**Kick-off: eight-rotor crop-spraying drone, 25 L**

Spraying contractors and farm co-operatives want an electric eight-rotor drone for fields that are too wet or steep for a tractor. One person unfolds it from a pickup, fills it, flies it, rinses it and packs it again, every day of the season. Our dealers will sell it and repair it. We plan 200 a year. It's a mid-priced machine, so cost counts, but downtime in the season costs the customer more.

What it has to do:
- Carry 25 L (25 kg) of liquid and spray at least 8 L/min at 3 bar.
- Weigh 34.5 kg ready to fly, with battery and without liquid.
- Hover for at least 7 minutes with a full tank, and have a total thrust of at least 1.6 times the take-off weight.
- Carry 150 N of thrust at every rotor.
- Fit in 3.0 x 3.0 m with the rotors turning, and in 1.4 x 1.4 m packed. Height at most 750 mm.
- Fold and unfold without tools.
- Take a firm landing of 3 g with a full tank.
- Live with crop chemicals, dust, rain and a daily rinse.

It must take the battery that our customers already charge: 52 V, 28 Ah, 10 kg, in a case 160 mm wide, 270 mm long and 140 mm high, with handle and plug on one end. One person must change it in the field without tools. There must be a way to cut power to all drives from outside.

We are a small metalworking and assembly shop. We lay up no composites ourselves, and any mould we pay for has to be a plain two-part tool without slides.

**Design reasoning**

**What the loads come to**

The liquid is 25 kg and the aircraft should weigh 34.5 kg. My estimate for this layout is 39 kg before leads and hoses, so I size the drives for a take-off mass of 64 kg. That is 64 x 9.81 / 8 = 78 N per rotor in hover. The structure is sized for 150 N at each rotor. The worst places are the joint that lets a rotor fold and the root where an arm meets the hub. On the ground, the legs take the whole mass at 3 g.

**Eight discs inside three metres**

I use 762 mm propellers in one plane. Their shafts stand 1,050 mm from the centre and 803 mm apart, which leaves 41 mm between neighbouring discs and a width of 2.70 m.

Eight straight arms are the obvious layout. Folded just outside the hub, at 270 mm, each joint would carry 150 N x 0.78 m = 117 N m, and the hub would need eight roots. Four forked arms put the fold 544 mm from the rotor, so it carries 82 N m, and they halve the number of roots. Each fork splits into two branches at 41.5 degrees to either side. Folded, neighbouring branches lie side by side along each side of the hub, one turned 100 degrees and the other 87, and snap-on clips tie each pair.

**Where the heavy things go**

On top of the electronics, the pack would end at about 770 mm, over the height limit. Behind the tank it would sit some 350 mm off centre, a standing 34 N m that the rear rotors must hold. So the tank has a trough in its top and the pack lies in it, 28 mm behind the centre. It slides out to the rear after a lift of 9 mm.

The tank is HDPE, rotationally moulded with a 3 mm wall. That suits this shape and 200 a year, where a blow mould would not pay. The process asks for generous radii and gives no accurate threads, so threaded bosses and the turned filler neck are spin-welded on. The mounting bosses stand in blind sockets and don't pierce the wall.

**Arms and their roots**

An inner arm is a 31.75 x 41.28 mm aluminium box with a 1.6 mm wall, sawn from tube. Two rotors lift it with 300 N, acting 970 mm out along the arm's line. Where the root's insert ends, at 262 mm, that is 212 N m, or about 5 kN in each hub plate across 44 mm. The highest nominal stress is near 90 MPa, well below the yield of 6061-T6, about 240 MPa. At the 8 mm drain hole in the underside, 396 mm out, 71 MPa roughly triples to 210 MPa.

Screws alone could slip, so four M5 screws and two fitted 6 mm dowels on each face go into one long bonded insert. The hub plates are 2.66 mm 7075-T6 sheet, laser cut, with the dowel holes reamed on the mill. The forks are milled from 6061-T6 bar, bonded and cross-bolted.

The branches are bought carbon tubes, 30 x 27 mm. At the end of its socket a branch sees 150 N x 481 mm / 912 mm3 = 79 MPa. An aluminium tube of the same size weighs 190 g against 110 g.

**A fold that carries nothing on its pin**

A latched hinge would put 82 N m into a lug 14 mm long, a couple of 5.8 kN or more, and would rattle as it wore. Here a fluted sleeve works as a union nut. It screws onto a coarse 39 x 3 mm square thread, and its cone draws two 36 mm faces together. The faces carry the moment, and the sleeve pulls about 82 N m / 18 mm = 4.6 kN. The hinge pin has 0.1 mm of play, so the faces can meet.

The seats are turned from 7075-T6. The sleeve is 6061-T6, hard anodised and greased because it runs on aluminium. An O-ring in its mouth keeps grit out and resists turning back.

**Motors and propellers**

Each rotor is driven directly by a bought motor kit with an 81 x 20 mm stator.

| | Needed | Motor gives |
|---|---|---|
| Hover, 3,350 rpm | 2.8 N m | 3.0 N m steady |
| Full thrust, 4,500 rpm | 5.2 N m | 5.5 N m peak |

Two 6901 bearings carry the shaft, and a clip under the lower one takes the thrust. Base, bell cap and shaft are turned in-house. The speed controller is potted and sits in a milled case under the motor.

The blades pivot, so that they fold back along their branches for transport. At full speed each pulls an estimated 3.1 kN on a 12 mm steel bush held between hub and plate, so the blade's eye sees 3,100 / (12 x 8.3) = 31 MPa of bearing pressure. They are moulded in glass-filled PBT, which stays stiff when wet, in two-part tools that part on the blade's mean line.

**Spraying**

Sixteen bought anti-drip nozzles of 0.6 L/min at 3 bar need 9.6 L/min, and two diaphragm pumps give 10 L/min at 3.5 bar. Each motor pod carries a moulded drop bar with two nozzles, cored from both sides so that the mould needs no slides.

**Legs, canopy and covers**

Each pair of legs and its skid are one 19 x 2.5 mm aluminium tube, bent soft and then aged. Rails and crossbars are sawn tube, joined by moulded split tees. Clamps sawn from an extrusion carry tank, pumps and radar. The canopy is 2 mm ASA, vacuum formed, since an injection mould of that size can't pay at this volume. Foam strips seal its edge, and bent skirts close the hub's two sides.

**Leads and hoses**

Battery current is 175 A in hover, 5 A/mm2 in 35 mm2 leads. It passes an isolator whose key sits in a slot in the canopy's top; pulling it cuts every drive. Motor leads run inside arm, fork, fold and branch. Loose turns in the branch give the length that the fold takes and let the plugs be drawn out of the tube. Hoses run outside, where a leak shows.

**Assembly and service**

The bottom plate takes board, skirts and arms, then the deck closes it. Landing gear, tank and pumps are built as one unit and screwed under the hub. Branches and pods follow, then electronics, canopy, propellers and battery. A pod slides off its branch after its hose and screws are undone, and its plugs then come out of the tube behind it.

**Check against the brief**

None of the changes that this list requires before release is in the model yet: its fold sleeves still have no catch against turning back and no means of tightening them enough by hand, its plates' dowel holes still don't fit every arm, and it still has the full estimated 39 kg plus leads and hoses.

- Liquid, 25 L: the tank holds an estimated 27 L; to be tested by filling.
- Spray rate, 8 L/min: 9.6 L/min by the ratings; to be tested. The pumps have only 4% in hand over the nozzles.
- Mass, 34.5 kg: missed, at an estimated 39 kg plus leads and hoses. Carbon inner arms would recover only about 0.4 kg, since all four weigh 0.84 kg. The pack's 10 kg is fixed, so before release 4.5 kg plus the weight of the leads and hoses must come out of the other 29 kg, at a higher price, unless the buyer accepts the excess. The pods' clamps, cases, motor bases and bell caps weigh 4.0 kg, the hub plates 2.1 kg and the forks 1.5 kg. These 7.6 kg would have to lose at least 59%, more than thinner walls can give, so other parts, made or bought, must get lighter too. Which ones, and at what price, has to be worked out.
- Hover, 7 minutes: 28 Ah / 175 A = 9.6 minutes to empty, about 8 with a reserve; to be tested.
- Thrust ratio, 1.6: 8 x 146 N / 628 N = 1.86 by calculation; to be tested. Steady torque has only 7% in hand in hover, and the leads and hoses, which the 64 kg leaves out, use up part of that.
- 150 N per rotor: the arm holds a single pull by the stresses above, but fatigue at its drain hole has to be worked out, and the branch's 79 MPa compared with the tube maker's strength; hub plates, fork, fold, pod and blade roots are to be tested. A hand-tight sleeve won't keep the fold's faces shut at full thrust: that takes a preload of at least 4.6 kN, or some 25 N m at a friction of 0.1, far more than a hand gives on 44 mm. The sleeve must get a built-in lever or another closing device.
- Size, 3.0 m square, 750 mm high and 1.4 m square packed: met, at 2.70 m square and about 670 mm high; packed about 1.2 m square.
- Folding without tools: missed until a hand can tighten the sleeves enough; all else is done by hand.
- Securing the folds in flight: missed. Checking the sleeves belongs in the pre-flight list, but that isn't enough, since a sleeve that works loose in flight frees its branch and can bring the aircraft down: before release each sleeve must get a catch that stops it turning back and is released by hand, at the cost of some parts and grams on all eight folds. A pawl in the sleeve's twelve flutes would be too coarse: one step of 30 degrees lets the sleeve back off by 3 mm / 12 = 0.25 mm, and the hinge pin, whose 0.1 mm of play leaves 0.05 mm on either side, would then carry load. What has to be worked out is a catch with more than 3 mm / 0.05 mm = 60 steps a turn, or with none, that also lets the sleeve slide back 36 mm before the branch folds.
- Landing, 3 g: the legs should yield at about 4.5 g; to be tested. The aircraft must be set down, not dropped.
- Chemicals, dust, rain and rinsing: to be tested. The motors are open, and varnished windings, which they need, are not yet specified.
- Battery: met for size and voltage, with 162 mm between the rails for the 160 mm case and 20 mm free above it for the 9 mm lift; the change needs no tools.
- Power cut from outside: met, by the key in the canopy's top.
- Our shop: met. No composites are laid up, and no injection mould has slides. The mill holds the plates' dowel holes to 0.045 mm against 0.03 mm of play, so plates are gauged and some pairs go in tight or not at all.- Repair by dealers: missed for the arms, since not every new one fits. Before release the plates' dowel holes must be placed more closely or get more play.
- Volume: the processes suit 200 a year. Price: not costed, which has to be done before release.

design.py (build123d, millimetres) builds the pieces and their assembly, and ends with product, the parts list, where each made piece names the folder of its shop programs. Its other words: bodies: what moves as one, the first standing still; joins: how the copies of a body hold; joints: a tree, each at 0 in the pose drawn; stops: copies that meet at the end of a range; cables: drawn only; order: each copy with the way it comes from, and how far; show: about six seconds of the product at work; beside: lies by the product; carries: the load of its use; yearly: how many are made in a year; spec: the ratings, loads, sizes and flows of such a product; drives: what moves each axis; tools: tool points with their payload; balances: it walks, flies, swims or balances; tolerances: datums, sizes and fits that matter, by piece. Part 1 of 4:

FILE: design.py
"""Eight-rotor crop spraying drone, 25 L: four forked arms with folding branches, direct-drive pods, sixteen nozzles."""
import functools
from math import acos, atan2, cos, degrees, hypot, pi, radians, sin, tan

from build123d import *


# ---------------------------------------------------------------- layout
ARM_Z = 555                       # axis of arms and branches above the floor
FORK_R, SPLAY, BRANCH = 516, 41.5, 606    # hub centre to fork, branch off its arm, fork to rotor
CORNERS = (45, 135, 225, 315)     # the nose points to -y
HANDS = (-1, 1)                   # the two branches of a fork; 1 turns anticlockwise
HUB_ANGLES = (75, 71, 70, 120, 55, 27, 104, 131)
BLADE_ANGLES = ((-90, 90), *[(0, 0)] * 7)

PITCH = {3: 0.5, 4: 0.7, 5: 0.8, 6: 1.0}             # ISO metric
CLEAR = {3: 3.4, 4: 4.5, 5: 5.5, 6: 6.1, 10: 10.2}   # clearance drills; M6 is a pivot
X, Y, Z = Vector(1, 0, 0), Vector(0, 1, 0), Vector(0, 0, 1)

# ---------------------------------------------------------------- hub; heights from the arms' axis
ARM_W, ARM_H, ARM_WALL, ARM_CORNER = 31.75, 41.275, 1.6, 5
ARM_FROM, ARM_TO = 95, 461
# An arm's root passes 4.9 kN to each plate at full thrust: four screws clamp it, and two fitted dowels keep it from slipping.
ROOT_SCREWS_AT, ROOT_PINS_AT, ROOT_PIN_D, ROOT_PIN_LENGTH = (108, 148, 188, 228), (128, 208), 6, 10
ARM_PIN_ZONE, PLATE_PIN_ZONE = 0.02, 0.045       # true position of the dowel holes, which lets arms be exchanged
ROOT_TO, ROOT_WALL, ROOT_RIB, ROOT_GAP, GLUE_GAP = 262, 2, (10, 6), 0.15, 0.1       # one insert, flush with the arm's end, backs all of its holes
COLLAR_AT, COLLAR_LENGTH, COLLAR_WALL, COLLAR_CORNER, COLLAR_SQUEEZE = 247, 10, 6.5, 2, 1
PLATE_T, THIN_T = 2.66, 1.52
BOTTOM_Z, DECK_Z = -ARM_H / 2 - PLATE_T, ARM_H / 2
DECK_OPENING, PLATE_LIP, CABLE_HOLE = 132, 3, 28      # each plate stands out by its lip under the canopy's edge
MAINS_HOLE, MAINS_HOLE_AT, REAR_HOLE = 32, (-98, 154), (104, 158)     # the leads go down beside the battery, clear of its way out
MAINS_D, MAINS_APART, MAINS_WAY = 12, 12.4, 130       # leads of 35 mm2, side by side, and their heading across the floor
RIM_SEAL_W, RIM_SEAL_T, RIM_SEAL_SQUEEZED = 6, 4, 2.8       # foam under the canopy's edge
RADAR_HOLE, NOSE_HOLE, DRAIN_AT, SMALL_HOLE, DRAIN_D = (40, -200), (0, -182), (396, 6.5), 12, 8      # ways for leads
POST_AT, POST_D, POST_EDGE, POST_THREAD = (70, 196), 9.525, 0.4, 10
SKIRT_X, SKIRT_LENGTH, SKIRT_FOOT, SKIRT_SCREW = 154, 258, 18, (144, 70)
LUG_LENGTH, LUG_DEPTH, LUG_HEIGHT, LUG_SCREW = 28, 14, 12, (9, 219)
BOARD_ACROSS, BOARD_T, BOARD_LIFT, BOARD_SCREW = 128, 2, 6, (52, 0)
SPACER_STUD = 8                   # it takes a locking nut behind the plate
OUTLET_R, OUTLET_SPREAD, OUTLET_PINS = 50, 10, -6       # XT60 outlets, a pair facing each arm
AUX_AT, STUD_AT = ((-17, -20), (0, -20), (17, -20)), ((-17, 20), (17, 20))    # XT30 outlets and battery terminals
STUD_PINS, STUD_GRID, STUD_HOLE, STUD_BLOCK = 7, 2.54, 1.5, (20, 9)         # rows of a terminal's pins, and its block
TRAY_SIZE, TRAY_LIFT, TRAY_SCREW = (164, 112), 25, (74, 34)
ISOLATOR_AT, ISOLATOR_SCREW, ISOLATOR_POLE, KEY_SIZE, KEY_Z, KEY_TOP = (-14, 40), 20, 7, (54, 14), 99, 108

# Canopy, one half from nose to tail: a point of the rim, the height of the crease over it,
# and the crown's height at each of CANOPY_RINGS, which are shares of the way out from the middle.
CANOPY_RINGS = (0.8, 0.6, 0.4, 0.2)
CANOPY_ROWS = (
    (0, -230, 49, 60, 72, 84, 93),
    (58, -230, 47, 59, 73, 87, 95),
    (120, -230, 33, 50, 76, 100, 98),
    (156, -206, 50, 64, 78, 104, 101),
    (181, -181, 58, 66, 77, 107, 103),
    (214, -146, 58, 66, 74, 109, 106),
    (184, -104, 50, 60, 78, 114, 104),
    (172, -62, 34, 45, 74, 116, 103),
    (166, 0, 32, 43, 72, 116, 102),
    (170, 62, 32, 44, 72, 108, 100),
    (184, 104, 38, 52, 72, 98, 98),
    (208, 146, 37, 48, 66, 88, 96),
    (181, 181, 37, 47, 63, 84, 95),
    (156, 206, 35, 45, 61, 80, 94),
    (120, 230, 32, 42, 58, 78, 92),
    (58, 230, 36, 49, 63, 78, 91),
    (0, 230, 37, 50, 64, 78, 91),
)
KEY_CORNER, KEY_SEAL_WALL, KEY_SEAL_Z = 3, 6, (85, 97)          # foam round the isolator's neck, squeezed by a third in the slot
KEY_SLOT, KEY_SLOT_CORNER = [size + 8 for size in KEY_SIZE], KEY_CORNER + 4
NOSE_Y = -CANOPY_ROWS[0][1]
CANOPY_VALLEY, CANOPY_LEAN, CANOPY_WALL = 95, 0.0003, 2     # the wall leans in by that share for each mm
CANOPY_FOOT, CANOPY_HEM = BOTTOM_Z + PLATE_T + RIM_SEAL_SQUEEZED, DECK_Z + PLATE_T + RIM_SEAL_SQUEEZED
COLLAR_HALF = ARM_W / 2 + COLLAR_WALL
CANOPY_NOTCH = COLLAR_HALF - COLLAR_SQUEEZE
NOSE_DRAFT = degrees(atan2(NOSE_Y * CANOPY_LEAN, 1))
NOSE_SCREW_UP, CAMERA_UP, CAMERA_SCREW_X, CAMERA_PORT = 4, 23, 22, 10         # up the apron from its foot
CAMERA_SIZE, CAMERA_LAMP_X, PAD_T, GASKET_SQUEEZED = (84, 29, 11), 28, 1, 0.8

# ---------------------------------------------------------------- fork and fold
FORK_BACK, FORK_FACE, FORK_HALF, FORK_WALL, FORK_EDGE, FORK_BLEND = -91, 35, 20, 2.5, 5, 30
FORK_W, FORK_H = ARM_W + 2 * FORK_WALL, ARM_H + 2 * FORK_WALL
FORK_WAY, FORK_WAY_TO, SEAT_BORE, SEAT_BORE_FROM, SEAT_SCREW_AT, FORK_TEE_X = 28, 4, 25, 2, 25, -38
FORK_BOLTS = ((-80, 11), (-66, -11))
JOINT = 62                        # fork centre to the fold's faces, from which the seats are measured
LOCK_D, LOCK_PITCH, FOLD_ANGLE = 39, 3, 100       # a coarse square thread, quick and blind to grit
LOCK_ROOT, NUT_BORE, NUT_ROOT, LOCK_GROOVE = 36.4, 36.8, 39.2, 1.6
PARTNER_ANGLE = 270 - 2 * SPLAY - FOLD_ANGLE      # folded so far, the next fork's branch lies parallel
SEAT_D, SEAT_WAY, WAY_LEAD, PIN_Y, PIN_D, PIN_LENGTH, BUSH_D = 36, 14, 1, 12, 5, 20, 7
PIN_PLAY = 0.1                    # it lets the faces meet, so that the hinge carries nothing in flight
LUG_T, KNUCKLE, RELIEF_Y, RELIEF_CORNER, SPOT_D = 14, 6, 2, 3, 6.35      # an unlocked branch hangs on the lug's bush alone
RELIEF = round((SEAT_D / 2 - PIN_Y) * tan(radians(FOLD_ANGLE / 2)), 1)           # its edge is the stop of the folded branch
SHOULDER = FORK_FACE - JOINT
SHANK_END, RING_GROOVE, THREAD_END = SHOULDER - 20, (SHOULDER + 2, SHOULDER + 5), -8       # the thread's relief holds an O-ring 36 x 2
CONE_FROM, CONE_ANGLE, SOCKET_D, SOCKET_FROM, SOCKET_END, SOCKET_LEAD = 13, 35, 33.4, 17, 63, 0.5
TUBE_D, TUBE_BORE, TUBE_END, TUBE_HOLE = 30, 27, 2, 3.1           # the tube ends that far past the rotor's axis
SLEEVE_D, SLEEVE_FROM, SLEEVE_END, FLUTES, FLUTE_D, FLUTE_DEPTH, FLUTE_LENGTH = 44, SHOULDER + 1, 19, 12, 9.525, 0.9, 32
STOP_D, STOP_WALL, STOP_W = 38.1, 2.2, 8          # this ring ends the sleeve's travel, and its two screws clock the tube
STOP_AT, LOCK_TRAVEL = SOCKET_END - STOP_W / 2, SOCKET_END - STOP_W - SLEEVE_END
CLIPS_AT, CLIP_STAND, TIE_AT = (129, 450), 11, 412                # a clip holds its hose that far off its tube
PLUG_AT, POD_PLUG, BUNG_D, BUNG_BORE, BUNG_T = -120, (11.5, 30), 29, 8, 10    # the pod's plug lies in a foam bung, squeezed by a quarter, that seals the tube
SIGNAL_PLUG, SIGNAL_SLOT, SIGNAL_UP, BUNG_SLIT = (4, 7.4, 24), (3.6, 7), 9.8, 0.5       # the signal lead's plug lies over it in a slot, whose slit the tube shuts
JAW_BORE, JAW_WALL, JAW_MOUTH, JAW_T, JAW_BRIDGE = 29.6, 4, 24, 10, 10       # transport clips, each jaw holds about 30 N

# ---------------------------------------------------------------- pod; from the rotor's axis, on the tube's axis
CLAMP_D, CLAMP_FROM, POD_FROM, POD_TO, POD_W, POD_CORNER = 37, -48, -76, 42, 54, 5
SHELF_Z, CASE_Z, MOTOR_Z = 16, 19, 41
EAR_W, EAR_Z, SLIT, PINCH_AT, PINCH_Z = 20, -29, 2, (-41, -30), -23
SIDE_SCREWS = (-9, 35)            # one pair goes through the tube and clocks the pod, the other pins the lens
SLIT_END, SLIT_SAW, CLAMP_BORE, LENS_SEAT, LENS_RING = -26, 50, TUBE_D + 0.04, 15, (32.2, 2)      # the slit runs out over the tube; an O-ring 30 x 1.5 seals the lens
WINDOW = (14, 22, 16)             # the cable window's place, length and width
CASE_WALL, CASE_ROOF, CASE_BOSS, HOOD_TO, HOOD_Z = 2.5, 3, 9, -57, 51
CASE_SCREWS = [(x, y) for x in (POD_FROM + 4.5, POD_TO - 4.5) for y in (4.5 - POD_W / 2, POD_W / 2 - 4.5)]
CASE_DRAINS, CASE_DRAIN_D = [(20, s * 21) for s in HANDS], 5      # water that runs down the phase leads leaves through the shelf
HOOD_POCKET = (-66.5, 12, 30)                     # room for the controller's capacitors
MOTOR_PCD, MOTOR_PILOT, PHASE_AT, PHASE_HOLE, PHASE_BORE = 50, 30, -27.5, 11, 9      # three leads of 12 AWG pass the bush
BELL_D, BELL_FROM, BELL_TO, BELL_TOP, BELL_BORE, VENT_Z, VENTS, VENT_W = 88, 45, 76, 82, 85.6, 78.5, 12, 14.287
STATOR_D, STATOR_BORE, STATOR_Z, STATOR_H, SLOTS, MAGNETS = 81, 40, 52, 20, 36, 40       # size 8120
SHAFT_D, BEARING_D, BEARING_W, BEARINGS_Z, RACEWAY = 12, 24, 6, (39, 66), (14.6, 1.8)      # 6901
HEAD_D, CLIP_GROOVE, CLIP_T = 16, 9, 1.1                             # DIN 6799 size 9
SPRING_ROOM, SPRING_FREE = 1.2, 2         # a wave spring on the upper inner ring preloads both bearings and takes up their stack's tolerances
PROP_PCD, PIVOT, HUB_W, HUB_END, HUB_T, HUB_PLATE_T = 31, 34, 32, 12, 8, 3.04
# A blade pulls 3.1 kN at full speed. Its shoulder screw clamps hub and plate on a bush; a wave washer gives the friction.
ROOT_BUSH, BOLT_HEAD, BOLT_SHOULDER, BOLT_THREAD, HEAD_SEAT = (12, 10), (10, 4.5), (5.98, 16), 9.5, (10.5, 4.6)       # ISO 7379 6 x 16
WASHER_D, WASHER_T, WAVE_ROOM, WAVE_FREE = 24, 0.5, 0.7, 1
ROOT_R, ROOT_T, BLADE_SWING = 16, ROOT_BUSH[1] - 2 * WASHER_T - WAVE_ROOM, 90
# The thick root is cored along its load: a groove round the eye in both faces, and five in the neck's underside (off the middle, from, to).
EYE_GROOVE, EYE_GROOVE_TO, EYE_WEB, CORE_W = 11, 8, 4, 2
NECK_GROOVES = ((0, 9, 42), (5.5, 7, 42), (EYE_GROOVE, 5, 36))
HEEL_X = 0.6 - ROOT_R             # a flat on the heel sinks the gate's scar, so that it passes the hub
BOSS_X, BOSS_TOP = PIVOT - ROOT_R - 0.15, HUB_T + ROOT_BUSH[1]
BLADE_Z = BELL_TOP + HUB_T + WASHER_T + ROOT_T / 2
# Blade of a 30 x 11 inch propeller: distance from the pivot, leading edge, trailing edge, twist, thickness, edge thickness.
BLADE_ROWS = (
    (18, ROOT_R, -ROOT_R, 0, ROOT_T, ROOT_T),
    (40, 16, -21, 12, 6.5, 3.4),
    (65, 18, -33, 18, 5.4, 1.2),
    (92, 20, -39, 18, 5.2, 1),
    (140, 20, -37, 14, 4.7, 1),
    (200, 18, -31, 11, 4, 1),
    (260, 15, -25, 8.5, 3, 1),
    (310, 12, -19, 7.3, 2.3, 1),
    (335, 8, -16, 6.9, 2, 1),
    (347, 0, -11, 6.7, 1.6, 1),
)
LENS_D, LENS_SPIGOT, LENS_TAB, LENS_SLOT = 41, 12, (18, 31), (4, 3, 7, 25)      # two slots in the tab: off the middle, width, length, depth below the axis

# ---------------------------------------------------------------- drop bar; from the clamp's underside
NOZZLE_X, BAR_T, BAR_RIM, BAR_DRAFT, PAD_W = 160, 18, 2.5, 0.8, 22
FLANGE, FLANGE_T, FLANGE_SCREW, NOZZLE_PAD_Z, NOZZLE_PAD_T = 54, 4, (19, 5.5), -145, 4.5
STEM_W, BAR_TEE_Z, BAR_TEE_PILOT, BAR_TEE_BOSS = 19, -100, 2.3, (6.4, 6.1)
BAR_BLEND = BAR_RIM / 2           # inside corners
FLANGE_RELIEF = ((-11, 0.5), (-6, -1.2), (6, -1.2), (11, 0.5))      # it keeps the wall even over the stem's ribs
BAR_TOP = ((STEM_W / 2, -102), (78, -120), (88, -120), (104, -124), (112, -128), (148, -135))      # upper edge of one arm
BAR_UNDER = ((148, NOZZLE_PAD_Z - 1.5), (112, -139), (102, -141), (84, -137), (76, -131), (0, -116))
STEM_TOP, STEM_BAY, STEM_BAYS, STEM_END = -1.5, 17.2, 6, 3       # cored from both sides; a slanting rib in each bay keeps the stem from twisting
ARM_POCKETS = (((5, -104), (75.5, -121.9), (75.5, -128.3), (5, -114.5)), ((78, -122.5), (88, -122.5), (103, -126.5), (109, -129.5), (109, -137), (102, -138.5), (85, -134.5), (78, -129.5)),
               ((112, -130.5), (145.5, -137), (145.5, -143.4), (112, -136.5)))
TEE_D, TEE_ARM, TEE_EYE = 13, 20, 11

# ---------------------------------------------------------------- landing gear; heights from the floor
LEG_D, RAIL_D, LEG_BEND, FOAM_D, FOAM_LENGTH, FOAM_Y = 19.05, 15.875, 48, 30, 150, 272
LEG_WALL, RAIL_WALL = 2.5, 1.5
LEG_TOP, LEG_FOOT = Vector(116, 190, ARM_Z + BOTTOM_Z), Vector(344, 428, FOAM_D / 2)
LEG_WAY = (LEG_FOOT - LEG_TOP).normalized()
LEG_LEAN = degrees(acos(-LEG_WAY.Z))
LEG_START, LEG_SOCKET_D, LEG_SOCKET_END, LEG_BOLT_AT, LEG_SCREW_Y = 20, 31, 54, 40, 8.5
RAIL_Z, CROSSBAR_Y, TEE_WALL, TEE_GAP, TEE_EAR = 308, 218, 3, 0.2, 4
RAIL_END = LEG_TOP + LEG_WAY * ((RAIL_Z - LEG_TOP.Z) / LEG_WAY.Z)
RAIL_ANGLE = degrees(acos(LEG_WAY.Y))
RAIL_SHORT, CROSSBAR_SHORT, TEE_SCREW_OFF, TEE_BRANCH = 15, 10, 9, RAIL_D - 0.02
TEE_BOSS_D, TEE_BOSS_H, TEE_PILOT = 9, 12.5, (3.4, 3.1)       # for thread-forming screws 4.2
LEG_TEE, BAR_TEE = (20, 28, 38), (20, 20, 30)       # along the main tube each way, and along the branch
LEG_PEGS, BAR_PEGS, PEG_HOLE, PEG_LENGTH = (None, 28), (0, 20), 4.5, 2.4
RAIL_CLIP_Y, HOSE_CLIP_Z, LEAD_CLIP_Z = 130, 420, 462
BAR_CLAMP_R, BAR_CLAMP_W = 11, 24
BAR_CLAMP_SCREW, BAR_CLAMP_PINCH, BAR_CLAMP_TAB, BAR_CLAMP_EAR, BAR_CLAMP_SLIT = 28, 15, 7, 4, 1.5
TANK_CLAMP_X, RADAR_X, RADAR_SIZE, RADAR_Z = 106, 68, (56, 28, 58), 301
PUMP_CLAMP_X, PUMP_AT, PUMP_SCREW, PUMP_PLATE = 45, (76, 224), (24, 30), (280, 184, 294)
PUMP_PLATE_T, RIVET_NUT_D, RIVET_NUT_FLANGE = 3.04, 7, 1
METER_Z, METER_SCREW, FEED_TEE_AT, PUMP_LEADS_Z = 216, 20, (118, 282), 270

# ---------------------------------------------------------------- tank and battery; heights from the floor
TANK_WALL, TANK_BLEND, TANK_FOOT, INSERT_D, INSERT_DEPTH, INSERT_FLANGE = 3, 2, 6, 12, 10, 3
LEDGE_Z = RAIL_Z + BAR_CLAMP_R + INSERT_FLANGE
BELLY = ((208, -182, 211, LEDGE_Z), (204, -146, 190, 442))       # half width, front, back, height
BROW = ((192, -210, -66, LEDGE_Z), (106, -186, -130, 514))       # it rises between the front legs
VEE = ((78, -68, 68, 138), (198, -168, 172, LEDGE_Z))
VEE_Z, WAIST_Z = VEE[0][3], LEDGE_Z + 7
SUMP_D, SUMP_Z = 84, 98
OUTLET_D, OUTLET_THREAD, LEVEL_AT, LEVEL_D, LEVEL_THREAD = 28, 20.955, (-43, 39), 14, 9.728       # bosses G1/2 and G1/8
SEAL_T, FITTING_Z = 1.5, -INSERT_FLANGE - 1.2      # each fitting squeezes its washer by a fifth
FILLER_Y, FILLER_HALF, FILLER_FRONT, FILLER_Z, FILLER_CHIN, FILLER_ROOT = -254, 58, -311, 465, 441, (-186, 332)
NECK_D, NECK_PITCH, NECK_Z, MOUTH_D, GASKET_T = 85, 3, 492, 77, 2        # M85 x 3
CAP_D, CAP_H, CAP_TOP, CAP_EDGE, VENT_D = 96, 26, 4, 5, 6
GRIPS, GRIP_D, GRIP_DEPTH, GRIP_LENGTH = 12, 15.875, 1.5, 20      # flutes for a wet glove
TROUGH = ((88, -118, 260, 348), (92, -121, 260, 524))            # the battery's place
BED, BEDS_Y, BED_SCREW_X = ((72, 24, 340), (68, 20, 357)), (-70, 130), 50       # half width, half depth, height
BED_Z = BED[1][2]
BATTERY, BATTERY_Y, STRAPS_Y, STRAP = (160, 270, 140), 28, (-15, 75), (30, 1.5)
CUSHION_T, TRAY_T, BATTERY_PLAY, BATTERY_CORNER = 4, 2.28, 1, 12
BATTERY_Z = BED_Z + INSERT_FLANGE + TRAY_T + CUSHION_T
# The pack rides up the guide's ramps, drops behind its stop, and lies between the tray's rails and against its lip.
BAY_X, BAY_FRONT, BAY_BACK = BATTERY[0] / 2 + BATTERY_PLAY, BATTERY_Y - BATTERY[1] / 2 - BATTERY_PLAY, BATTERY_Y + BATTERY[1] / 2 + BATTERY_PLAY
TRAY_RAIL, TRAY_LIP, TRAY_TAIL, TRAY_RELIEF = 22, (100, 30), 24, 3
GUIDE_STOP, GUIDE_LAND, GUIDE_LENGTH, GUIDE_DROP, GUIDE_WALL, GUIDE_RUNNER = 12, 12, 76, 12, 3, 22
GUIDE_CHEEK, GUIDE_HIGH, GUIDE_SCREWS_X = ((0, 0), (3, 50), (14, GUIDE_LENGTH)), 24, (-66, 0, 66)      # a cheek's flare at each distance behind the stop


# ================================================================ features that many pieces share
def both(points):
    """The points, and their images across x = 0."""
    return [*points, *[(-x, y) for x, y in points]]


def four(x, y):
    return [(x, y), (-x, y), (-x, -y), (x, -y)]


def turn(x, y, angle):
    a = radians(angle)
    return x * cos(a) - y * sin(a), x * sin(a) + y * cos(a)


def circle_of(pcd, count=4, start=45):
    return [turn(pcd / 2, 0, start + 360 * k / count) for k in range(count)]


def on(z, points):
    return [(x, y, z) for x, y in points]


def toward(point, way):
    """A place whose z axis points along way."""
    return Plane(point, z_dir=way).location


def rod(points, way, d, length, mode=Mode.ADD):
    with Locations(*[toward(p, way) for p in points]):
        Cylinder(d / 2, length, align=(Align.CENTER, Align.CENTER, Align.MIN), mode=mode)


def drill(points, way, d, depth):
    rod(points, way, d, depth, Mode.SUBTRACT)


def tap(points, way, m, depth):
    """A blind tapped hole: the tap drill goes three pitches deeper than the thread."""
    drill(points, way, m, depth)
    drill(points, way, m - PITCH[m], depth + 3 * PITCH[m])


def block(x, y, z, corner=0, mode=Mode.ADD):
    """A box between pairs of coordinates, with round upright corners."""
    with BuildSketch(Plane.XY.offset(z[0]), mode=Mode.PRIVATE) as plan:
        with Locations((sum(x) / 2, sum(y) / 2)):
            RectangleRounded(x[1] - x[0], y[1] - y[0], corner) if corner else Rectangle(x[1] - x[0], y[1] - y[0])
    extrude(plan.sketch, z[1] - z[0], mode=mode)


def across(size):
    return -size / 2, size / 2


def outline(points, plane=Plane.XY, corner=0):
    with BuildSketch(plane, mode=Mode.PRIVATE) as shape:
        area = sum(a[0] * b[1] - a[1] * b[0] for a, b in zip(points, [*points[1:], points[0]]))
        Polygon(*(points if area > 0 else points[::-1]), align=None)
        if corner:
            fillet(shape.vertices(), corner)
    return shape.sketch


def turned(profile, axis=Axis.Z, mode=Mode.ADD):
    """Revolves (radius, place along the axis) pairs."""
    revolve(outline(profile, Plane.XZ if axis == Axis.Z else Plane.YX), axis, mode=mode)


def cut_corners(points, share, closed):
    """Rounds a polygon by one pass of corner cutting."""
    pairs = list(zip(points, [*points[1:], points[0]] if closed else points[1:]))
    cut = [a + (b - a) * t for a, b in pairs for t in (share, 1 - share)]
    return cut if closed else [points[0], *cut[1:-1], points[-1]]


# ================================================================ hub
ROOT_SCREWS, ROOT_PINS = [[turn(r, 0, a) for a in CORNERS for r in row] for row in (ROOT_SCREWS_AT, ROOT_PINS_AT)]
ROOT_PIN_FIT, ROOT_PIN_PRESS = ROOT_PIN_D + 0.03, ROOT_PIN_D - 0.02
LEG_SIGNS = ((1, 1), (1, -1), (-1, -1), (-1, 1))
LEG_SIDE = Z.cross(LEG_WAY).normalized()
LEG_SCREWS = [(sx * p.X, sy * p.Y) for sx, sy in LEG_SIGNS for p in (LEG_TOP + LEG_SIDE * LEG_SCREW_Y, LEG_TOP - LEG_SIDE * LEG_SCREW_Y)]
BOARD_SCREWS = [turn(*BOARD_SCREW, a) for a in (0, 90, 180, 270)]
OUTLETS = [(*turn(OUTLET_R, hand * OUTLET_SPREAD, a), a) for a in CORNERS for hand in HANDS]
AERIALS = both([turn(226, -28, CORNERS[0])])
AERIAL_D, ACCESS_D = 6.5, 10
# One quarter of each plate, from the nose, with its notch for an arm's collar; the canopy's plan trims what lies under its edge.
BOTTOM_RIM = ((170, 240), *[turn(r, y, CORNERS[0]) for r, y in ((270, COLLAR_HALF), (COLLAR_AT, COLLAR_HALF), (COLLAR_AT, -32))], (160, 104))
DECK_RIM = ((116, 216), *[turn(r, y, CORNERS[0]) for r, y in ((COLLAR_AT, 20), (COLLAR_AT, -COLLAR_HALF), (270, -COLLAR_HALF))], (230, 150))


def rim(quarter):
    half = [(x, -y) for x, y in quarter] + list(quarter[::-1])
    return half + [(-x, -y) for x, y in half]


def make_bottom_plate():
    with BuildPart() as plate:
        extrude(outline(rim(BOTTOM_RIM), corner=1.5) & canopy_plan(CANOPY_FOOT, PLATE_LIP), PLATE_T)
        drill(on(0, four(*POST_AT) + four(*SKIRT_SCREW) + four(*LUG_SCREW)), Z, CLEAR[4], PLATE_T)
        drill(on(0, ROOT_SCREWS + LEG_SCREWS), Z, CLEAR[5], PLATE_T)
        drill(on(0, ROOT_PINS), Z, ROOT_PIN_FIT, PLATE_T)
        drill(on(0, BOARD_SCREWS), Z, CLEAR[3], PLATE_T)
        drill(on(0, AERIALS), Z, AERIAL_D, PLATE_T)
        drill([(*MAINS_HOLE_AT, 0)], Z, MAINS_HOLE, PLATE_T)
        drill(on(0, [RADAR_HOLE, REAR_HOLE]), Z, SMALL_HOLE, PLATE_T)
    return plate.part


def make_deck():
    with BuildPart() as deck:
        extrude(outline(rim(DECK_RIM), corner=1.5) & canopy_plan(CANOPY_HEM, PLATE_LIP), PLATE_T)
        block(across(DECK_OPENING), across(DECK_OPENING), (0, PLATE_T), 36, Mode.SUBTRACT)
        drill(on(0, four(*POST_AT)), Z, CLEAR[4], PLATE_T)
        drill(on(0, ROOT_SCREWS), Z, CLEAR[5], PLATE_T)
        drill(on(0, ROOT_PINS), Z, ROOT_PIN_FIT, PLATE_T)
        drill(on(0, LEG_SCREWS), Z, ACCESS_D, PLATE_T)       # the key reaches the leg screws through these
        drill(on(0, four(*TRAY_SCREW)), Z, CLEAR[3], PLATE_T)
        drill(on(0, [NOSE_HOLE, *AERIALS]), Z, SMALL_HOLE, PLATE_T)
    return deck.part


def make_controller_tray():
    with BuildPart() as tray:
        block(across(TRAY_SIZE[0]), across(TRAY_SIZE[1]), (0, THIN_T), 16)
        drill(on(0, four(*TRAY_SCREW)), Z, CLEAR[3], THIN_T)
        drill(on(0, ISOLATOR_SCREWS), Z, CLEAR[3], THIN_T)
        drill(on(0, TRAY_PORTS), Z, TRAY_PORT_D, THIN_T)
        block([ISOLATOR_AT[0] + v for v in across(30)], [ISOLATOR_AT[1] + v for v in across(16)], (0, THIN_T), 7, Mode.SUBTRACT)
    return tray.part


ISOLATOR_SCREWS = [(ISOLATOR_AT[0] + s * ISOLATOR_SCREW, ISOLATOR_AT[1]) for s in HANDS]
TRAY_PORTS, TRAY_PORT_D = both([(54, -10)]), 24


def make_post():
    with BuildPart() as post:
        r = POST_D / 2
        turned([(0, 0), (r - POST_EDGE, 0), (r, POST_EDGE), (r, ARM_H - POST_EDGE), (r - POST_EDGE, ARM_H), (0, ARM_H)])
        tap([(0, 0, 0)], Z, 4, POST_THREAD)
        tap([(0, 0, ARM_H)], -Z, 4, POST_THREAD)
    return post.part


SKIRT_MITRES = [[(x, s * (SKIRT_LENGTH / 2 - y)) for x, y in ((-2 * THIN_T, 0), (-SKIRT_FOOT, 0), (-SKIRT_FOOT, SKIRT_FOOT - 2 * THIN_T))] for s in HANDS]      # the foot clears the arms


def make_side_skirt():
    """An angle that closes the hub's side from arm to arm, bedded in sealant all round; its heel lies along y."""
    high = ARM_H - 0.6
    with BuildPart() as skirt:
        with BuildSketch(Plane.XZ) as section:
            Polygon((-SKIRT_FOOT, 0), (0, 0), (0, high), (-THIN_T, high), (-THIN_T, THIN_T), (-SKIRT_FOOT, THIN_T), align=None)
            fillet(section.vertices().sort_by_distance((-THIN_T, THIN_T))[0], THIN_T)
            fillet(section.vertices().sort_by_distance((0, 0))[0], 2 * THIN_T)
        extrude(amount=SKIRT_LENGTH / 2, both=True)
        for mitre in SKIRT_MITRES:
            extrude(outline(mitre), THIN_T, mode=Mode.SUBTRACT)
        drill([(SKIRT_SCREW[0] - SKIRT_X, s * SKIRT_SCREW[1], 0) for s in HANDS], Z, CLEAR[4], THIN_T)
    return skirt.part


NOSE = Plane((0, -NOSE_Y, CANOPY_FOOT), x_dir=X, z_dir=(0, -cos(radians(NOSE_DRAFT)), sin(radians(NOSE_DRAFT))))    # the front apron's outer face
LUG_FACE = NOSE.offset(-CANOPY_WALL - PAD_T)
LUG_ORIGIN = Vector(0, -LUG_SCREW[1], -ARM_H / 2)
LUG_THREAD = LUG_FACE.from_local_coords((0, NOSE_SCREW_UP, 0)) - LUG_ORIGIN
LUG_FRONT = LUG_THREAD.Y - LUG_THREAD.Z * tan(radians(NOSE_DRAFT))
LUG_SECTION = [(LUG_FRONT, 0), (LUG_FRONT + LUG_DEPTH, 0), (LUG_FRONT + LUG_DEPTH, LUG_HEIGHT), (LUG_FRONT + LUG_HEIGHT * tan(radians(NOSE_DRAFT)), LUG_HEIGHT)]


def make_canopy_lug():
    with BuildPart() as lug:
        extrude(outline(LUG_SECTION, Plane.YZ), LUG_LENGTH / 2, both=True)
        drill([(s * LUG_SCREW[0], 0, 0) for s in HANDS], Z, 4, LUG_HEIGHT)
        drill([LUG_THREAD], -NOSE.z_dir, 3, LUG_DEPTH + 2)
    return lug.part


def make_inner_arm():
    """Along x, measured from the hub's centre."""
    with BuildPart() as arm:
        with BuildSketch(Plane.YZ.offset(ARM_FROM)):
            RectangleRounded(ARM_W, ARM_H, ARM_CORNER)
            RectangleRounded(ARM_W - 2 * ARM_WALL, ARM_H - 2 * ARM_WALL, ARM_CORNER - ARM_WALL, mode=Mode.SUBTRACT)
        extrude(amount=ARM_TO - ARM_FROM)
        drill([(r, 0, ARM_H / 2) for r in ROOT_SCREWS_AT], -Z, CLEAR[5], ARM_H)
        drill([(r, 0, ARM_H / 2) for r in ROOT_PINS_AT], -Z, ROOT_PIN_FIT, ARM_H)
        drill([(FORK_R + x, ARM_W / 2, z) for x, z in FORK_BOLTS], -Y, CLEAR[4], ARM_W)
        drill([(*DRAIN_AT, 0)], -Z, DRAIN_D, ARM_H)
    return arm.part


ROOT_W, ROOT_H = [size - 2 * (ARM_WALL + ROOT_GAP) for size in (ARM_W, ARM_H)]


def root_section():
    """A box with a rib along top and bottom, which takes the threads and dowels."""
    with BuildSketch(Plane.YZ, mode=Mode.PRIVATE) as void:
        Rectangle(ROOT_W - 2 * ROOT_WALL, ROOT_H - 2 * ROOT_WALL)
        with Locations((0, ROOT_H / 2), (0, -ROOT_H / 2)):
            Rectangle(ROOT_RIB[0], 2 * ROOT_RIB[1], mode=Mode.SUBTRACT)
        fillet(void.vertices(), 1.5)
    with BuildSketch(Plane.YZ, mode=Mode.PRIVATE) as section:
        RectangleRounded(ROOT_W, ROOT_H, ARM_CORNER - ARM_WALL)
        add(void.sketch_local, mode=Mode.SUBTRACT)
    return section.sketch


def make_root_insert():
    """Along x, measured from the hub's centre. The dowels hold it in place while its epoxy fills the gap and cures."""
    with BuildPart() as insert:
        extrude(root_section().moved(Pos(ARM_FROM, 0, 0)), ROOT_TO - ARM_FROM, dir=X)
        drill([(r, 0, ROOT_H / 2) for r in ROOT_SCREWS_AT], -Z, 5, ROOT_H)
        drill([(r, 0, ROOT_H / 2) for r in ROOT_PINS_AT], -Z, ROOT_PIN_PRESS, ROOT_H)
    return insert.part


def make_arm_collar():
    with BuildPart() as collar:
        block(across(ARM_W + 2 * COLLAR_WALL), across(ARM_H + 2 * COLLAR_WALL), (0, COLLAR_LENGTH), COLLAR_CORNER)
        block(across(ARM_W), across(ARM_H), (0, COLLAR_LENGTH), ARM_CORNER, Mode.SUBTRACT)
    return collar.part


def canopy_rows():
    """All round, anticlockwise from the middle of the right side."""
    rows, side = [*CANOPY_ROWS, *[(-x, *rest) for x, *rest in CANOPY_ROWS[-2:0:-1]]], len(CANOPY_ROWS) // 2
    return rows[side:] + rows[:side]


def smooth_ring(points):
    return cut_corners(cut_corners(list(points), 0.2, True), 0.25, True)


def canopy_plan(z, grow):
    """The outside of the canopy's wall at that height, grown by so much, laid on z = 0."""
    ring = smooth_ring(Vector(x, y) * (1 - CANOPY_LEAN * (z - CANOPY_FOOT)) for x, y, *_ in canopy_rows())
    with BuildSketch(mode=Mode.PRIVATE) as plan:
        with BuildLine():
            Spline(*[p + (after - before).cross(Z).normalized() * grow for before, p, after in zip([ring[-1], *ring], ring, [*ring[1:], ring[0]])], periodic=True)
        make_face()
    return plan.sketch


@functools.cache
def canopy_body(inset=0.0, foot=CANOPY_FOOT):
    """The canopy as a solid: its outside, or with inset the room under it."""
    meridians, rows = [], canopy_rows()
    for k, (x, y, crease, *crown) in enumerate(rows):
        wall = [(1 - CANOPY_LEAN * (z - CANOPY_FOOT), z) for z in (CANOPY_FOOT - 10, CANOPY_FOOT + 4, 4, crease)]
        line = [Vector(x * s, y * s, z) for s, z in [*wall, *zip(CANOPY_RINGS, crown)]]
        line.append(Vector(*turn(14, 0, 360 * k / len(rows)), CANOPY_VALLEY))
        meridians.append(cut_corners(cut_corners(line, 0.17, False), 0.25, False))
    net = [smooth_ring(ring) for ring in zip(*meridians)]
    rings, count = [], len(net[0])
    for i, ring in enumerate(net):
        below, above = net[max(i - 1, 0)], net[min(i + 1, len(net) - 1)]
        points = [p - (ring[(k + 1) % count] - ring[k - 1]).cross(above[k] - below[k]).normalized() * inset for k, p in enumerate(ring)]
        if i == 0:
            points = [Vector(p.X, p.Y, ring[0].Z) for p in points]
        if i >= len(net) - 5:       # the valley is nearly level
            points = [p - Z * inset for p in ring]
        rings.append(Wire([Edge.make_spline(points, periodic=True, parameters=list(range(count + 1)))]))
    return Solid.make_loft(rings).split(Plane.XY.offset(foot))


def canopy_relief(side):
    """The plan of what is trimmed off one side, up to the hem: it leaves the aprons between the arms."""
    tips = [turn(r, s * CANOPY_NOTCH, s * CORNERS[0]) for s, r in ((-1, 120), (-1, 360), (1, 360), (1, 120))]
    return [(side * x, y) for x, y in tips]


def make_canopy():
    with BuildPart() as canopy:
        add(canopy_body())
        add(canopy_body(CANOPY_WALL, CANOPY_FOOT - 1), mode=Mode.SUBTRACT)
        for side in HANDS:
            extrude(outline(canopy_relief(side), Plane.XY.offset(CANOPY_HEM)), -60, mode=Mode.SUBTRACT)
        block([ISOLATOR_AT[0] + v for v in across(KEY_SLOT[0])], [ISOLATOR_AT[1] + v for v in across(KEY_SLOT[1])], (70, 130), KEY_SLOT_CORNER, Mode.SUBTRACT)
        for at, way, d in canopy_holes():
            drill([at - way * 2], way, d, 8)
    return canopy.part


def canopy_holes():
    front = [(NOSE.from_local_coords((x, up, 0)), -NOSE.z_dir, d) for x, up, d in ((0, NOSE_SCREW_UP, CLEAR[3]), (0, CAMERA_UP, CAMERA_PORT), (-CAMERA_SCREW_X, CAMERA_UP, CLEAR[3]), (CAMERA_SCREW_X, CAMERA_UP, CLEAR[3]))]
    at, way, d = front[0]
    return [*front, (Vector(0, -at.Y, at.Z), Vector(0, -way.Y, way.Z), d)]


def rim_seal(z, heading):
    """A strip under the canopy's edge at that height, from collar to collar on the side toward that heading."""
    sector = [turn(r, -s * COLLAR_HALF, heading + s * CORNERS[0]) for s, r in ((-1, 120), (-1, 360), (1, 360), (1, 120))]
    with BuildPart() as seal:
        extrude((canopy_plan(z, PLATE_LIP) - canopy_plan(z, PLATE_LIP - RIM_SEAL_W)) & outline(sector), RIM_SEAL_T)
    return seal.part


def make_hem_seal():
    return rim_seal(CANOPY_HEM, 0)


def make_apron_seal():
    return rim_seal(CANOPY_FOOT, -90)


def make_key_seal():
    with BuildPart() as seal:
        for grow, mode in ((KEY_SEAL_WALL, Mode.ADD), (0, Mode.SUBTRACT)):
            block(*[across(size + 2 * grow) for size in KEY_SIZE], (0, KEY_SEAL_Z[1] - KEY_SEAL_Z[0]), KEY_CORNER + grow, mode)
    return seal.part


def make_camera_gasket():
    with BuildPart() as gasket:
        with BuildSketch():
            SlotOverall(CAMERA_SIZE[0] - 1, CAMERA_SIZE[1] - 1)
        extrude(amount=PAD_T)
        drill([(0, 0, 0)], Z, CAMERA_PORT, PAD_T)
        drill(on(0, both([(CAMERA_SCREW_X, 0)])), Z, CLEAR[3], PAD_T)
    return gasket.part


def make_power_board():
    with BuildPart() as board:
        with BuildSketch():
            RegularPolygon(BOARD_ACROSS / 2, 8, major_radius=False, rotation=22.5)
        extrude(amount=BOARD_T)
        drill(on(0, BOARD_SCREWS), Z, 3.2, BOARD_T)
        drill([Vector(x, y) + Vector(turn(OUTLET_PINS, s * 3.6, a)) for x, y, a in OUTLETS for s in HANDS], Z, 2.7, BOARD_T)       # XT60PW pins
        drill([(x + s * 2.5, y + OUTLET_PINS, 0) for x, y in AUX_AT for s in HANDS], Z, 1.9, BOARD_T)       # XT30PW pins
        with Locations(*STUD_AT), GridLocations(STUD_GRID, STUD_GRID, STUD_PINS, STUD_PINS):
            Hole(STUD_HOLE / 2)
    return board.part


# ================================================================ fork and fold
FORK_KNEE = (FORK_W / 2 - FORK_HALF * cos(radians(SPLAY))) / sin(radians(SPLAY))
FORK_SIDE = [(FORK_BACK, FORK_W / 2), turn(FORK_KNEE, FORK_HALF, SPLAY), turn(FORK_FACE, FORK_HALF, SPLAY), turn(FORK_FACE, -FORK_HALF, SPLAY)]
FORK_WAYS = [Vector(*turn(1, 0, hand * SPLAY)) for hand in HANDS]
SEAT_SCREWS = [turn(SEAT_SCREW_AT, 0, hand * SPLAY) for hand in HANDS]


def fork_plan():
    with BuildSketch(mode=Mode.PRIVATE) as plan:
        Polygon(*[(x, -y) for x, y in FORK_SIDE], *FORK_SIDE[::-1], align=None)
        fillet([v for v in plan.vertices() if abs(v.X - FORK_SIDE[1][0]) < 0.01], FORK_BLEND)
    return plan.sketch


def fork_pocket():
    with BuildSketch(Plane.YZ.offset(FORK_BACK), mode=Mode.PRIVATE) as pocket:
        RectangleRounded(ARM_W + 2 * GLUE_GAP, ARM_H + 2 * GLUE_GAP, ARM_CORNER + GLUE_GAP)
    return pocket.sketch


def make_fork():
    with BuildPart() as fork:
        extrude(fork_plan(), FORK_H / 2, both=True)
        flanks = [e for e in fork.edges() if abs(e.center().Z) > 1 and abs(e.center().Y) > FORK_W / 2 - 0.1 and e.center().X < FORK_SIDE[2][0]]
        fillet(flanks, FORK_EDGE)
        extrude(fork_pocket(), ARM_TO - FORK_R - FORK_BACK, mode=Mode.SUBTRACT)
        drill([(FORK_BACK, 0, 0)], X, FORK_WAY, FORK_WAY_TO - FORK_BACK)
        for way in FORK_WAYS:
            drill([way * FORK_FACE], -way, SEAT_BORE, FORK_FACE - SEAT_BORE_FROM)
        drill(on(FORK_H / 2, SEAT_SCREWS), -Z, CLEAR[5], FORK_H)
        drill([(x, FORK_W / 2, z) for x, z in FORK_BOLTS], -Y, CLEAR[4], FORK_W)
        drill([(FORK_TEE_X, 0, -FORK_H / 2)], Z, 3, FORK_H / 2)
    return fork.part


SHANK_R, THREAD_LEAD = SEAT_BORE / 2 - 0.08, (LOCK_D - SEAT_D) / 2
FIXED_SEAT = [(SHANK_R - 0.6, SHANK_END), (SHANK_R, SHANK_END + 0.6), (SHANK_R, SHOULDER), (LOCK_D / 2, SHOULDER), (LOCK_D / 2, THREAD_END - THREAD_LEAD), (SEAT_D / 2, THREAD_END), (SEAT_D / 2, KNUCKLE)]
SEAT_RUN_OUT = [(LOCK_D / 2, RING_GROOVE[1] + THREAD_LEAD), (SEAT_D / 2, RING_GROOVE[1])]       # chamfered to below its root, the thread ends without a fin
SOCKET_BORE, SLOT_T = TUBE_D + 2 * GLUE_GAP, LUG_T + 0.2


def on_cone(d):
    """The point of the lock's cone that has this diameter."""
    return d / 2, CONE_FROM + (SEAT_D - d) / 2 / tan(radians(CONE_ANGLE))


def way_mouth(face, inward):
    return [(SEAT_WAY / 2 + WAY_LEAD, face), (SEAT_WAY / 2, face + inward * WAY_LEAD)]


MOVING_SEAT = [(SEAT_D / 2, -KNUCKLE), on_cone(SEAT_D), on_cone(SOCKET_D), (SOCKET_D / 2, SOCKET_END - 0.4), (SOCKET_D / 2 - 0.4, SOCKET_END)]
SOCKET_INSIDE = [(SOCKET_BORE / 2 + SOCKET_LEAD, SOCKET_END), (SOCKET_BORE / 2, SOCKET_END - SOCKET_LEAD), (SOCKET_BORE / 2, SOCKET_FROM)]


def knuckle_corners(side, low):
    """What is cut off a lug's end, from that y upward, so that it turns past the other seat."""
    with BuildSketch(mode=Mode.PRIVATE) as corners:
        with Locations((side * KNUCKLE, low)):
            Rectangle(2 * KNUCKLE, SEAT_D, align=(Align.CENTER, Align.MIN))
        with Locations((0, PIN_Y)):
            Circle(KNUCKLE, mode=Mode.SUBTRACT)
    return corners.sketch


GROOVE_FROM, GROOVE_TURNS = sum(RING_GROOVE) / 2, 6
NUT_GROOVE_FROM = GROOVE_FROM - LOCK_PITCH / 2


def square_thread(inner, outer, start):
    """Cuts a right-hand groove about x between two diameters; its middle leaves from +y at that place."""
    r = (inner + outer) / 4
    with BuildPart(mode=Mode.PRIVATE) as groove:
        with BuildLine() as path:
            Helix(LOCK_PITCH, LOCK_PITCH, r)
        with BuildSketch(Plane.XZ):
            with Locations((r, 0)):
                Rectangle((outer - inner) / 2, LOCK_GROOVE)
        sweep(path=path.line, is_frenet=True)
    for k in range(GROOVE_TURNS):
        add(Plane.YZ.offset(start + k * LOCK_PITCH).location * groove.part, mode=Mode.SUBTRACT)


def make_fixed_seat():
    out = SEAT_D
    with BuildPart() as seat:
        turned([*way_mouth(SHANK_END, 1)[::-1], *FIXED_SEAT, (SEAT_WAY / 2, KNUCKLE)], Axis.X)
        turned([(SEAT_D / 2, RING_GROOVE[0]), (LOCK_D / 2, RING_GROOVE[0]), *SEAT_RUN_OUT], Axis.X, Mode.SUBTRACT)
        square_thread(LOCK_ROOT, LOCK_D + 1, GROOVE_FROM)
        block((0, KNUCKLE), (-out, PIN_Y - KNUCKLE), (-out, out), mode=Mode.SUBTRACT)
        with BuildSketch(Plane.YZ.offset(-RELIEF)):
            with Locations(*[(RELIEF_Y + out / 2, s * (LUG_T + out) / 2) for s in HANDS]):
                RectangleRounded(out, out, RELIEF_CORNER)
        extrude(amount=RELIEF + KNUCKLE, mode=Mode.SUBTRACT)
        extrude(knuckle_corners(1, PIN_Y), LUG_T, both=True, mode=Mode.SUBTRACT)
        drill([(0, PIN_Y, LUG_T)], -Z, BUSH_D, 2 * LUG_T)
        drill([(SEAT_SCREW_AT - JOINT, 0, SEAT_BORE)], -Z, 5, 2 * SEAT_BORE)
    return seat.part


def make_moving_seat():
    out = SEAT_D
    with BuildPart() as seat:
        turned([(SEAT_WAY / 2, -KNUCKLE), *MOVING_SEAT, *SOCKET_INSIDE, *way_mouth(SOCKET_FROM, -1)], Axis.X)
        block((-KNUCKLE, 0), (-out, PIN_Y - KNUCKLE), (-out, out), mode=Mode.SUBTRACT)
        block((-KNUCKLE, RELIEF), (0, out), across(SLOT_T), mode=Mode.SUBTRACT)
        extrude(knuckle_corners(-1, 0), out, both=True, mode=Mode.SUBTRACT)
        drill([(0, PIN_Y, PIN_LENGTH / 2)], Z, SPOT_D, out)
        drill([(0, PIN_Y, out)], -Z, PIN_D - 0.02, 2 * out)
        drill([(STOP_AT, -out, 0)], Y, TUBE_HOLE, 2 * out)
    return seat.part


SLEEVE_BORE, SLEEVE_LIP, SLEEVE_MOUTH, FLUTE_R = SEAT_D + 0.1, SOCKET_D + 0.2, LOCK_D + 0.3, (SLEEVE_D + FLUTE_D) / 2 - FLUTE_DEPTH
SLEEVE_RELIEF, NUT_RUN_OUT = (THREAD_END, THREAD_END + 4), (SLEEVE_MOUTH - NUT_BORE) / 2       # this thread too ends in a chamfer
SLEEVE_OUTSIDE = [(SLEEVE_D / 2 - 0.8, SLEEVE_FROM), (SLEEVE_D / 2, SLEEVE_FROM + 0.8), (SLEEVE_D / 2, SLEEVE_END - 1.5), (SLEEVE_D / 2 - 1.5, SLEEVE_END)]
SLEEVE_NOSE = [(SLEEVE_MOUTH / 2 + 0.5, SLEEVE_FROM), (SLEEVE_MOUTH / 2, SLEEVE_FROM + 1), (SLEEVE_MOUTH / 2, RING_GROOVE[1] + 0.5),
               (NUT_BORE / 2, RING_GROOVE[1] + 1.5), (NUT_BORE / 2, SLEEVE_RELIEF[0] - NUT_RUN_OUT)]
SLEEVE_GUIDE = [(SLEEVE_BORE / 2, SLEEVE_RELIEF[1]), on_cone(SLEEVE_BORE), on_cone(SLEEVE_LIP), (SLEEVE_LIP / 2, SLEEVE_END)]

def make_lock_sleeve():
    """A union nut: it screws onto the fixed seat, and its cone draws the moving seat's face against that seat's.
    At full thrust it pulls 4.4 kN and the faces push. Its mouth squeezes the O-ring, which seals the thread and keeps it from turning back.
    Thread, bore and cone are hard anodised and greased, since they run on bare aluminium."""
    with BuildPart() as sleeve:
        turned([*SLEEVE_OUTSIDE, *SLEEVE_GUIDE[::-1], *[(SLEEVE_MOUTH / 2, x) for x in SLEEVE_RELIEF[::-1]], *SLEEVE_NOSE[::-1]], Axis.X)
        square_thread(NUT_BORE - 1, NUT_ROOT, NUT_GROOVE_FROM)
        drill([(SLEEVE_END, y, z) for y, z in circle_of(2 * FLUTE_R, FLUTES, 0)], -X, FLUTE_D, FLUTE_LENGTH)
    return sleeve.part


def make_stop_ring():
    with BuildPart() as stop:
        add(tube(STOP_D, STOP_D - 2 * STOP_WALL, STOP_W))
        drill([(0, -STOP_D, 0)], Y, 3, 2 * STOP_D)
    return stop.part


def make_tube_bung():
    with BuildPart() as bung:
        add(ring(BUNG_D, BUNG_BORE, 0, BUNG_T))
        block([x - SIGNAL_UP for x in across(SIGNAL_SLOT[0])], across(SIGNAL_SLOT[1]), (0, BUNG_T), mode=Mode.SUBTRACT)
        block((-BUNG_D, -SIGNAL_UP), across(BUNG_SLIT), (0, BUNG_T), mode=Mode.SUBTRACT)
    return bung.part


def make_transport_clip():
    """Two are pressed down on each pair of folded branches, a hand's span apart. Its jaws open toward -y."""
    r, jaws = JAW_BORE / 2, both([(folded_gap() / 2, 0)])
    with BuildPart() as clip:
        with BuildSketch():
            with Locations((0, JAW_BRIDGE / 2)):
                Rectangle(folded_gap(), JAW_BRIDGE)
            with Locations(*jaws):
                Circle(r + JAW_WALL)
                Circle(r, mode=Mode.SUBTRACT)
                Polygon((0, 0), (-JAW_MOUTH / 2, -JAW_THROAT), (-JAW_MOUTH / 2 - r / 2, -JAW_THROAT - r), (JAW_MOUTH / 2 + r / 2, -JAW_THROAT - r), (JAW_MOUTH / 2, -JAW_THROAT), align=None, mode=Mode.SUBTRACT)
        extrude(amount=JAW_T)
    return clip.part


JAW_THROAT = ((JAW_BORE / 2) ** 2 - (JAW_MOUTH / 2) ** 2) ** 0.5


def folded_gap():
    """Between the axes of two branches that lie folded side by side."""
    first, second = [FOLDS[k] * Pos(0, PIN_Y, 0) * Rot(0, 0, angle) * Pos(0, -PIN_Y, 0) for k, angle in ((1, FOLD_ANGLE), (2, PARTNER_ANGLE))]
    return round(abs((first.inverse() * second).position.Y), 1)


# ================================================================ pod
def clamp_section():
    with BuildSketch(Plane.YZ, mode=Mode.PRIVATE) as section:
        Circle(CLAMP_D / 2)
        for w, z0, z1 in ((POD_W, SHELF_Z, CASE_Z), (24, 8, SHELF_Z), (EAR_W, EAR_Z, -8)):
            with Locations((0, (z0 + z1) / 2)):
                Rectangle(w, z1 - z0)
        Circle(TUBE_BORE / 2, mode=Mode.SUBTRACT)
    return section.sketch


SLIT_SAW_Z = 1 - (TUBE_D + SLIT_SAW) / 2
FLANGE_SCREWS, FLANGE_DEPTH, CASE_DEPTH = four(*FLANGE_SCREW), 8, 8.5       # depths of thread


def make_tube_clamp():
    with BuildPart() as clamp:
        extrude(clamp_section().moved(Pos(POD_FROM, 0, 0)), POD_TO - POD_FROM, dir=X)
        block((POD_FROM, CLAMP_FROM), across(POD_W), (EAR_Z, SHELF_Z), mode=Mode.SUBTRACT)
        drill([(CLAMP_FROM, 0, 0)], X, CLAMP_BORE, TUBE_END - CLAMP_FROM)       # its floor is the tube's shoulder
        turned([(0, CLAMP_FROM), (CLAMP_BORE / 2 + SOCKET_LEAD, CLAMP_FROM), (CLAMP_BORE / 2, CLAMP_FROM + SOCKET_LEAD), (0, CLAMP_FROM + SOCKET_LEAD)], Axis.X, Mode.SUBTRACT)
        drill([(POD_TO, 0, 0)], -X, TUBE_D, LENS_SEAT)
        drill([(POD_TO, 0, 0)], -X, *LENS_RING)
        with BuildSketch(Plane.XZ):
            SlotCenterPoint((CLAMP_FROM, SLIT_SAW_Z), (SLIT_END, SLIT_SAW_Z), SLIT_SAW)
        extrude(amount=SLIT / 2, both=True, mode=Mode.SUBTRACT)
        block((POD_FROM, POD_TO), across(POD_W), (EAR_Z, CASE_Z), POD_CORNER, Mode.INTERSECT)
        block([WINDOW[0] + v for v in across(WINDOW[1])], across(WINDOW[2]), (8, CASE_Z), 5, Mode.SUBTRACT)
        drill(on(CASE_Z, CASE_SCREWS), -Z, CLEAR[3], CASE_Z - SHELF_Z)
        drill(on(CASE_Z, CASE_DRAINS), -Z, CASE_DRAIN_D, CASE_Z - SHELF_Z)
        drill([(x, -EAR_W / 2, PINCH_Z) for x in PINCH_AT], Y, CLEAR[4], EAR_W / 2)
        drill([(x, 0, PINCH_Z) for x in PINCH_AT], Y, 4, EAR_W / 2)
        drill([(x, -CLAMP_D, 0) for x in SIDE_SCREWS], Y, 3, 2 * CLAMP_D)
        tap(on(EAR_Z, FLANGE_SCREWS), Z, 4, FLANGE_DEPTH)
    return clamp.part


def case_pocket():
    with BuildSketch(Plane.XY.offset(CASE_Z), mode=Mode.PRIVATE) as pocket:
        with Locations(((POD_FROM + POD_TO) / 2, 0)):
            Rectangle(POD_TO - POD_FROM - 2 * CASE_WALL, POD_W - 2 * CASE_BOSS)
            Rectangle(POD_TO - POD_FROM - 2 * CASE_BOSS, POD_W - 2 * CASE_WALL)
        fillet([v for v in pocket.vertices() if abs(v.Y) > POD_W / 2 - CASE_BOSS + 1 or not POD_FROM + CASE_BOSS - 1 < v.X < POD_TO - CASE_BOSS + 1], 5)
    return pocket.sketch


def make_controller_case():
    """It is set on the clamp's shelf with liquid gasket."""
    with BuildPart() as case:
        block((POD_FROM, POD_TO), across(POD_W), (CASE_Z, HOOD_Z), POD_CORNER)
        block((HOOD_TO, POD_TO), across(POD_W), (MOTOR_Z, HOOD_Z), mode=Mode.SUBTRACT)
        extrude(case_pocket(), MOTOR_Z - CASE_ROOF - CASE_Z, mode=Mode.SUBTRACT)
        block([HOOD_POCKET[0] + v for v in across(HOOD_POCKET[1])], across(HOOD_POCKET[2]), (CASE_Z, HOOD_Z - CASE_ROOF), 5, Mode.SUBTRACT)
        drill([(0, 0, MOTOR_Z)], -Z, MOTOR_PILOT + 0.1, CASE_ROOF)
        drill([(PHASE_AT, 0, MOTOR_Z)], -Z, PHASE_HOLE, CASE_ROOF)
        drill(on(MOTOR_Z, circle_of(MOTOR_PCD)), -Z, CLEAR[4], CASE_ROOF)
        tap(on(CASE_Z, CASE_SCREWS), Z, 3, CASE_DEPTH)
    return case.part


BASE_FOOT, BASE_PAD, BASE_TOP, BASE_WAY = BEARINGS_Z[0], MOTOR_Z + 7, BEARINGS_Z[1] + BEARING_W, 21
TOWER_R, PAD_R, SEAT_LEAD = STATOR_BORE / 2 - 0.03, 34.5, 0.4
BEARING_SEAT = BEARING_D + 0.02       # the outer rings are bonded with retaining compound for 150 C
MOTOR_BASE = [(MOTOR_PILOT / 2 - 0.4, BASE_FOOT), (MOTOR_PILOT / 2, BASE_FOOT + 0.4), (MOTOR_PILOT / 2, MOTOR_Z), (BELL_D / 2 - 1, MOTOR_Z), (BELL_D / 2 - 1, MOTOR_Z + 2.5), (PAD_R, MOTOR_Z + 2.5),
              (PAD_R, BASE_PAD), (21.5, BASE_PAD), (21.5, STATOR_Z), (TOWER_R, STATOR_Z), (TOWER_R, BASE_TOP - 0.6), (TOWER_R - 0.6, BASE_TOP)]
BASE_SEATS = [[(BEARING_SEAT / 2 + SEAT_LEAD, face), (BEARING_SEAT / 2, face + s * SEAT_LEAD), (BEARING_SEAT / 2, face + s * BEARING_W), (BASE_WAY / 2, face + s * BEARING_W)]
              for face, s in ((BASE_FOOT, 1), (BASE_TOP, -1))]


def make_motor_base():
    with BuildPart() as base:
        turned([*BASE_SEATS[0][::-1], *MOTOR_BASE, *BASE_SEATS[1]])
        drill(on(MOTOR_Z, circle_of(MOTOR_PCD)), Z, 4, BASE_PAD - MOTOR_Z)
        drill([(PHASE_AT, 0, MOTOR_Z)], Z, PHASE_HOLE, BASE_PAD - MOTOR_Z)
    return base.part


BELL_SPIGOT, BELL_BOSS_Z, BELL_NOSE_R, BELL_BOSS_R, BELL_RIM_R = BASE_TOP + SPRING_ROOM, BASE_TOP + 2, 7.8, 20.5, 40.8
BELL_OUTSIDE = [(BELL_BORE / 2 - 0.43, BELL_SPIGOT), (BELL_BORE / 2 - 0.03, BELL_SPIGOT + 0.4), (BELL_BORE / 2 - 0.03, BELL_TO), (BELL_D / 2, BELL_TO), (BELL_D / 2, BELL_TOP - 2), (BELL_D / 2 - 4, BELL_TOP)]
BELL_NOSE, BELL_BORE_D, JOURNAL_D = BELL_SPIGOT, SHAFT_D, SHAFT_D - 0.01       # the journal slides through the cap and the bearings
BELL_SEAT_D, BELL_SEAT_LEAD = SHAFT_D + 0.05, 0.5       # only the seat under the shaft's head is pressed into the cap
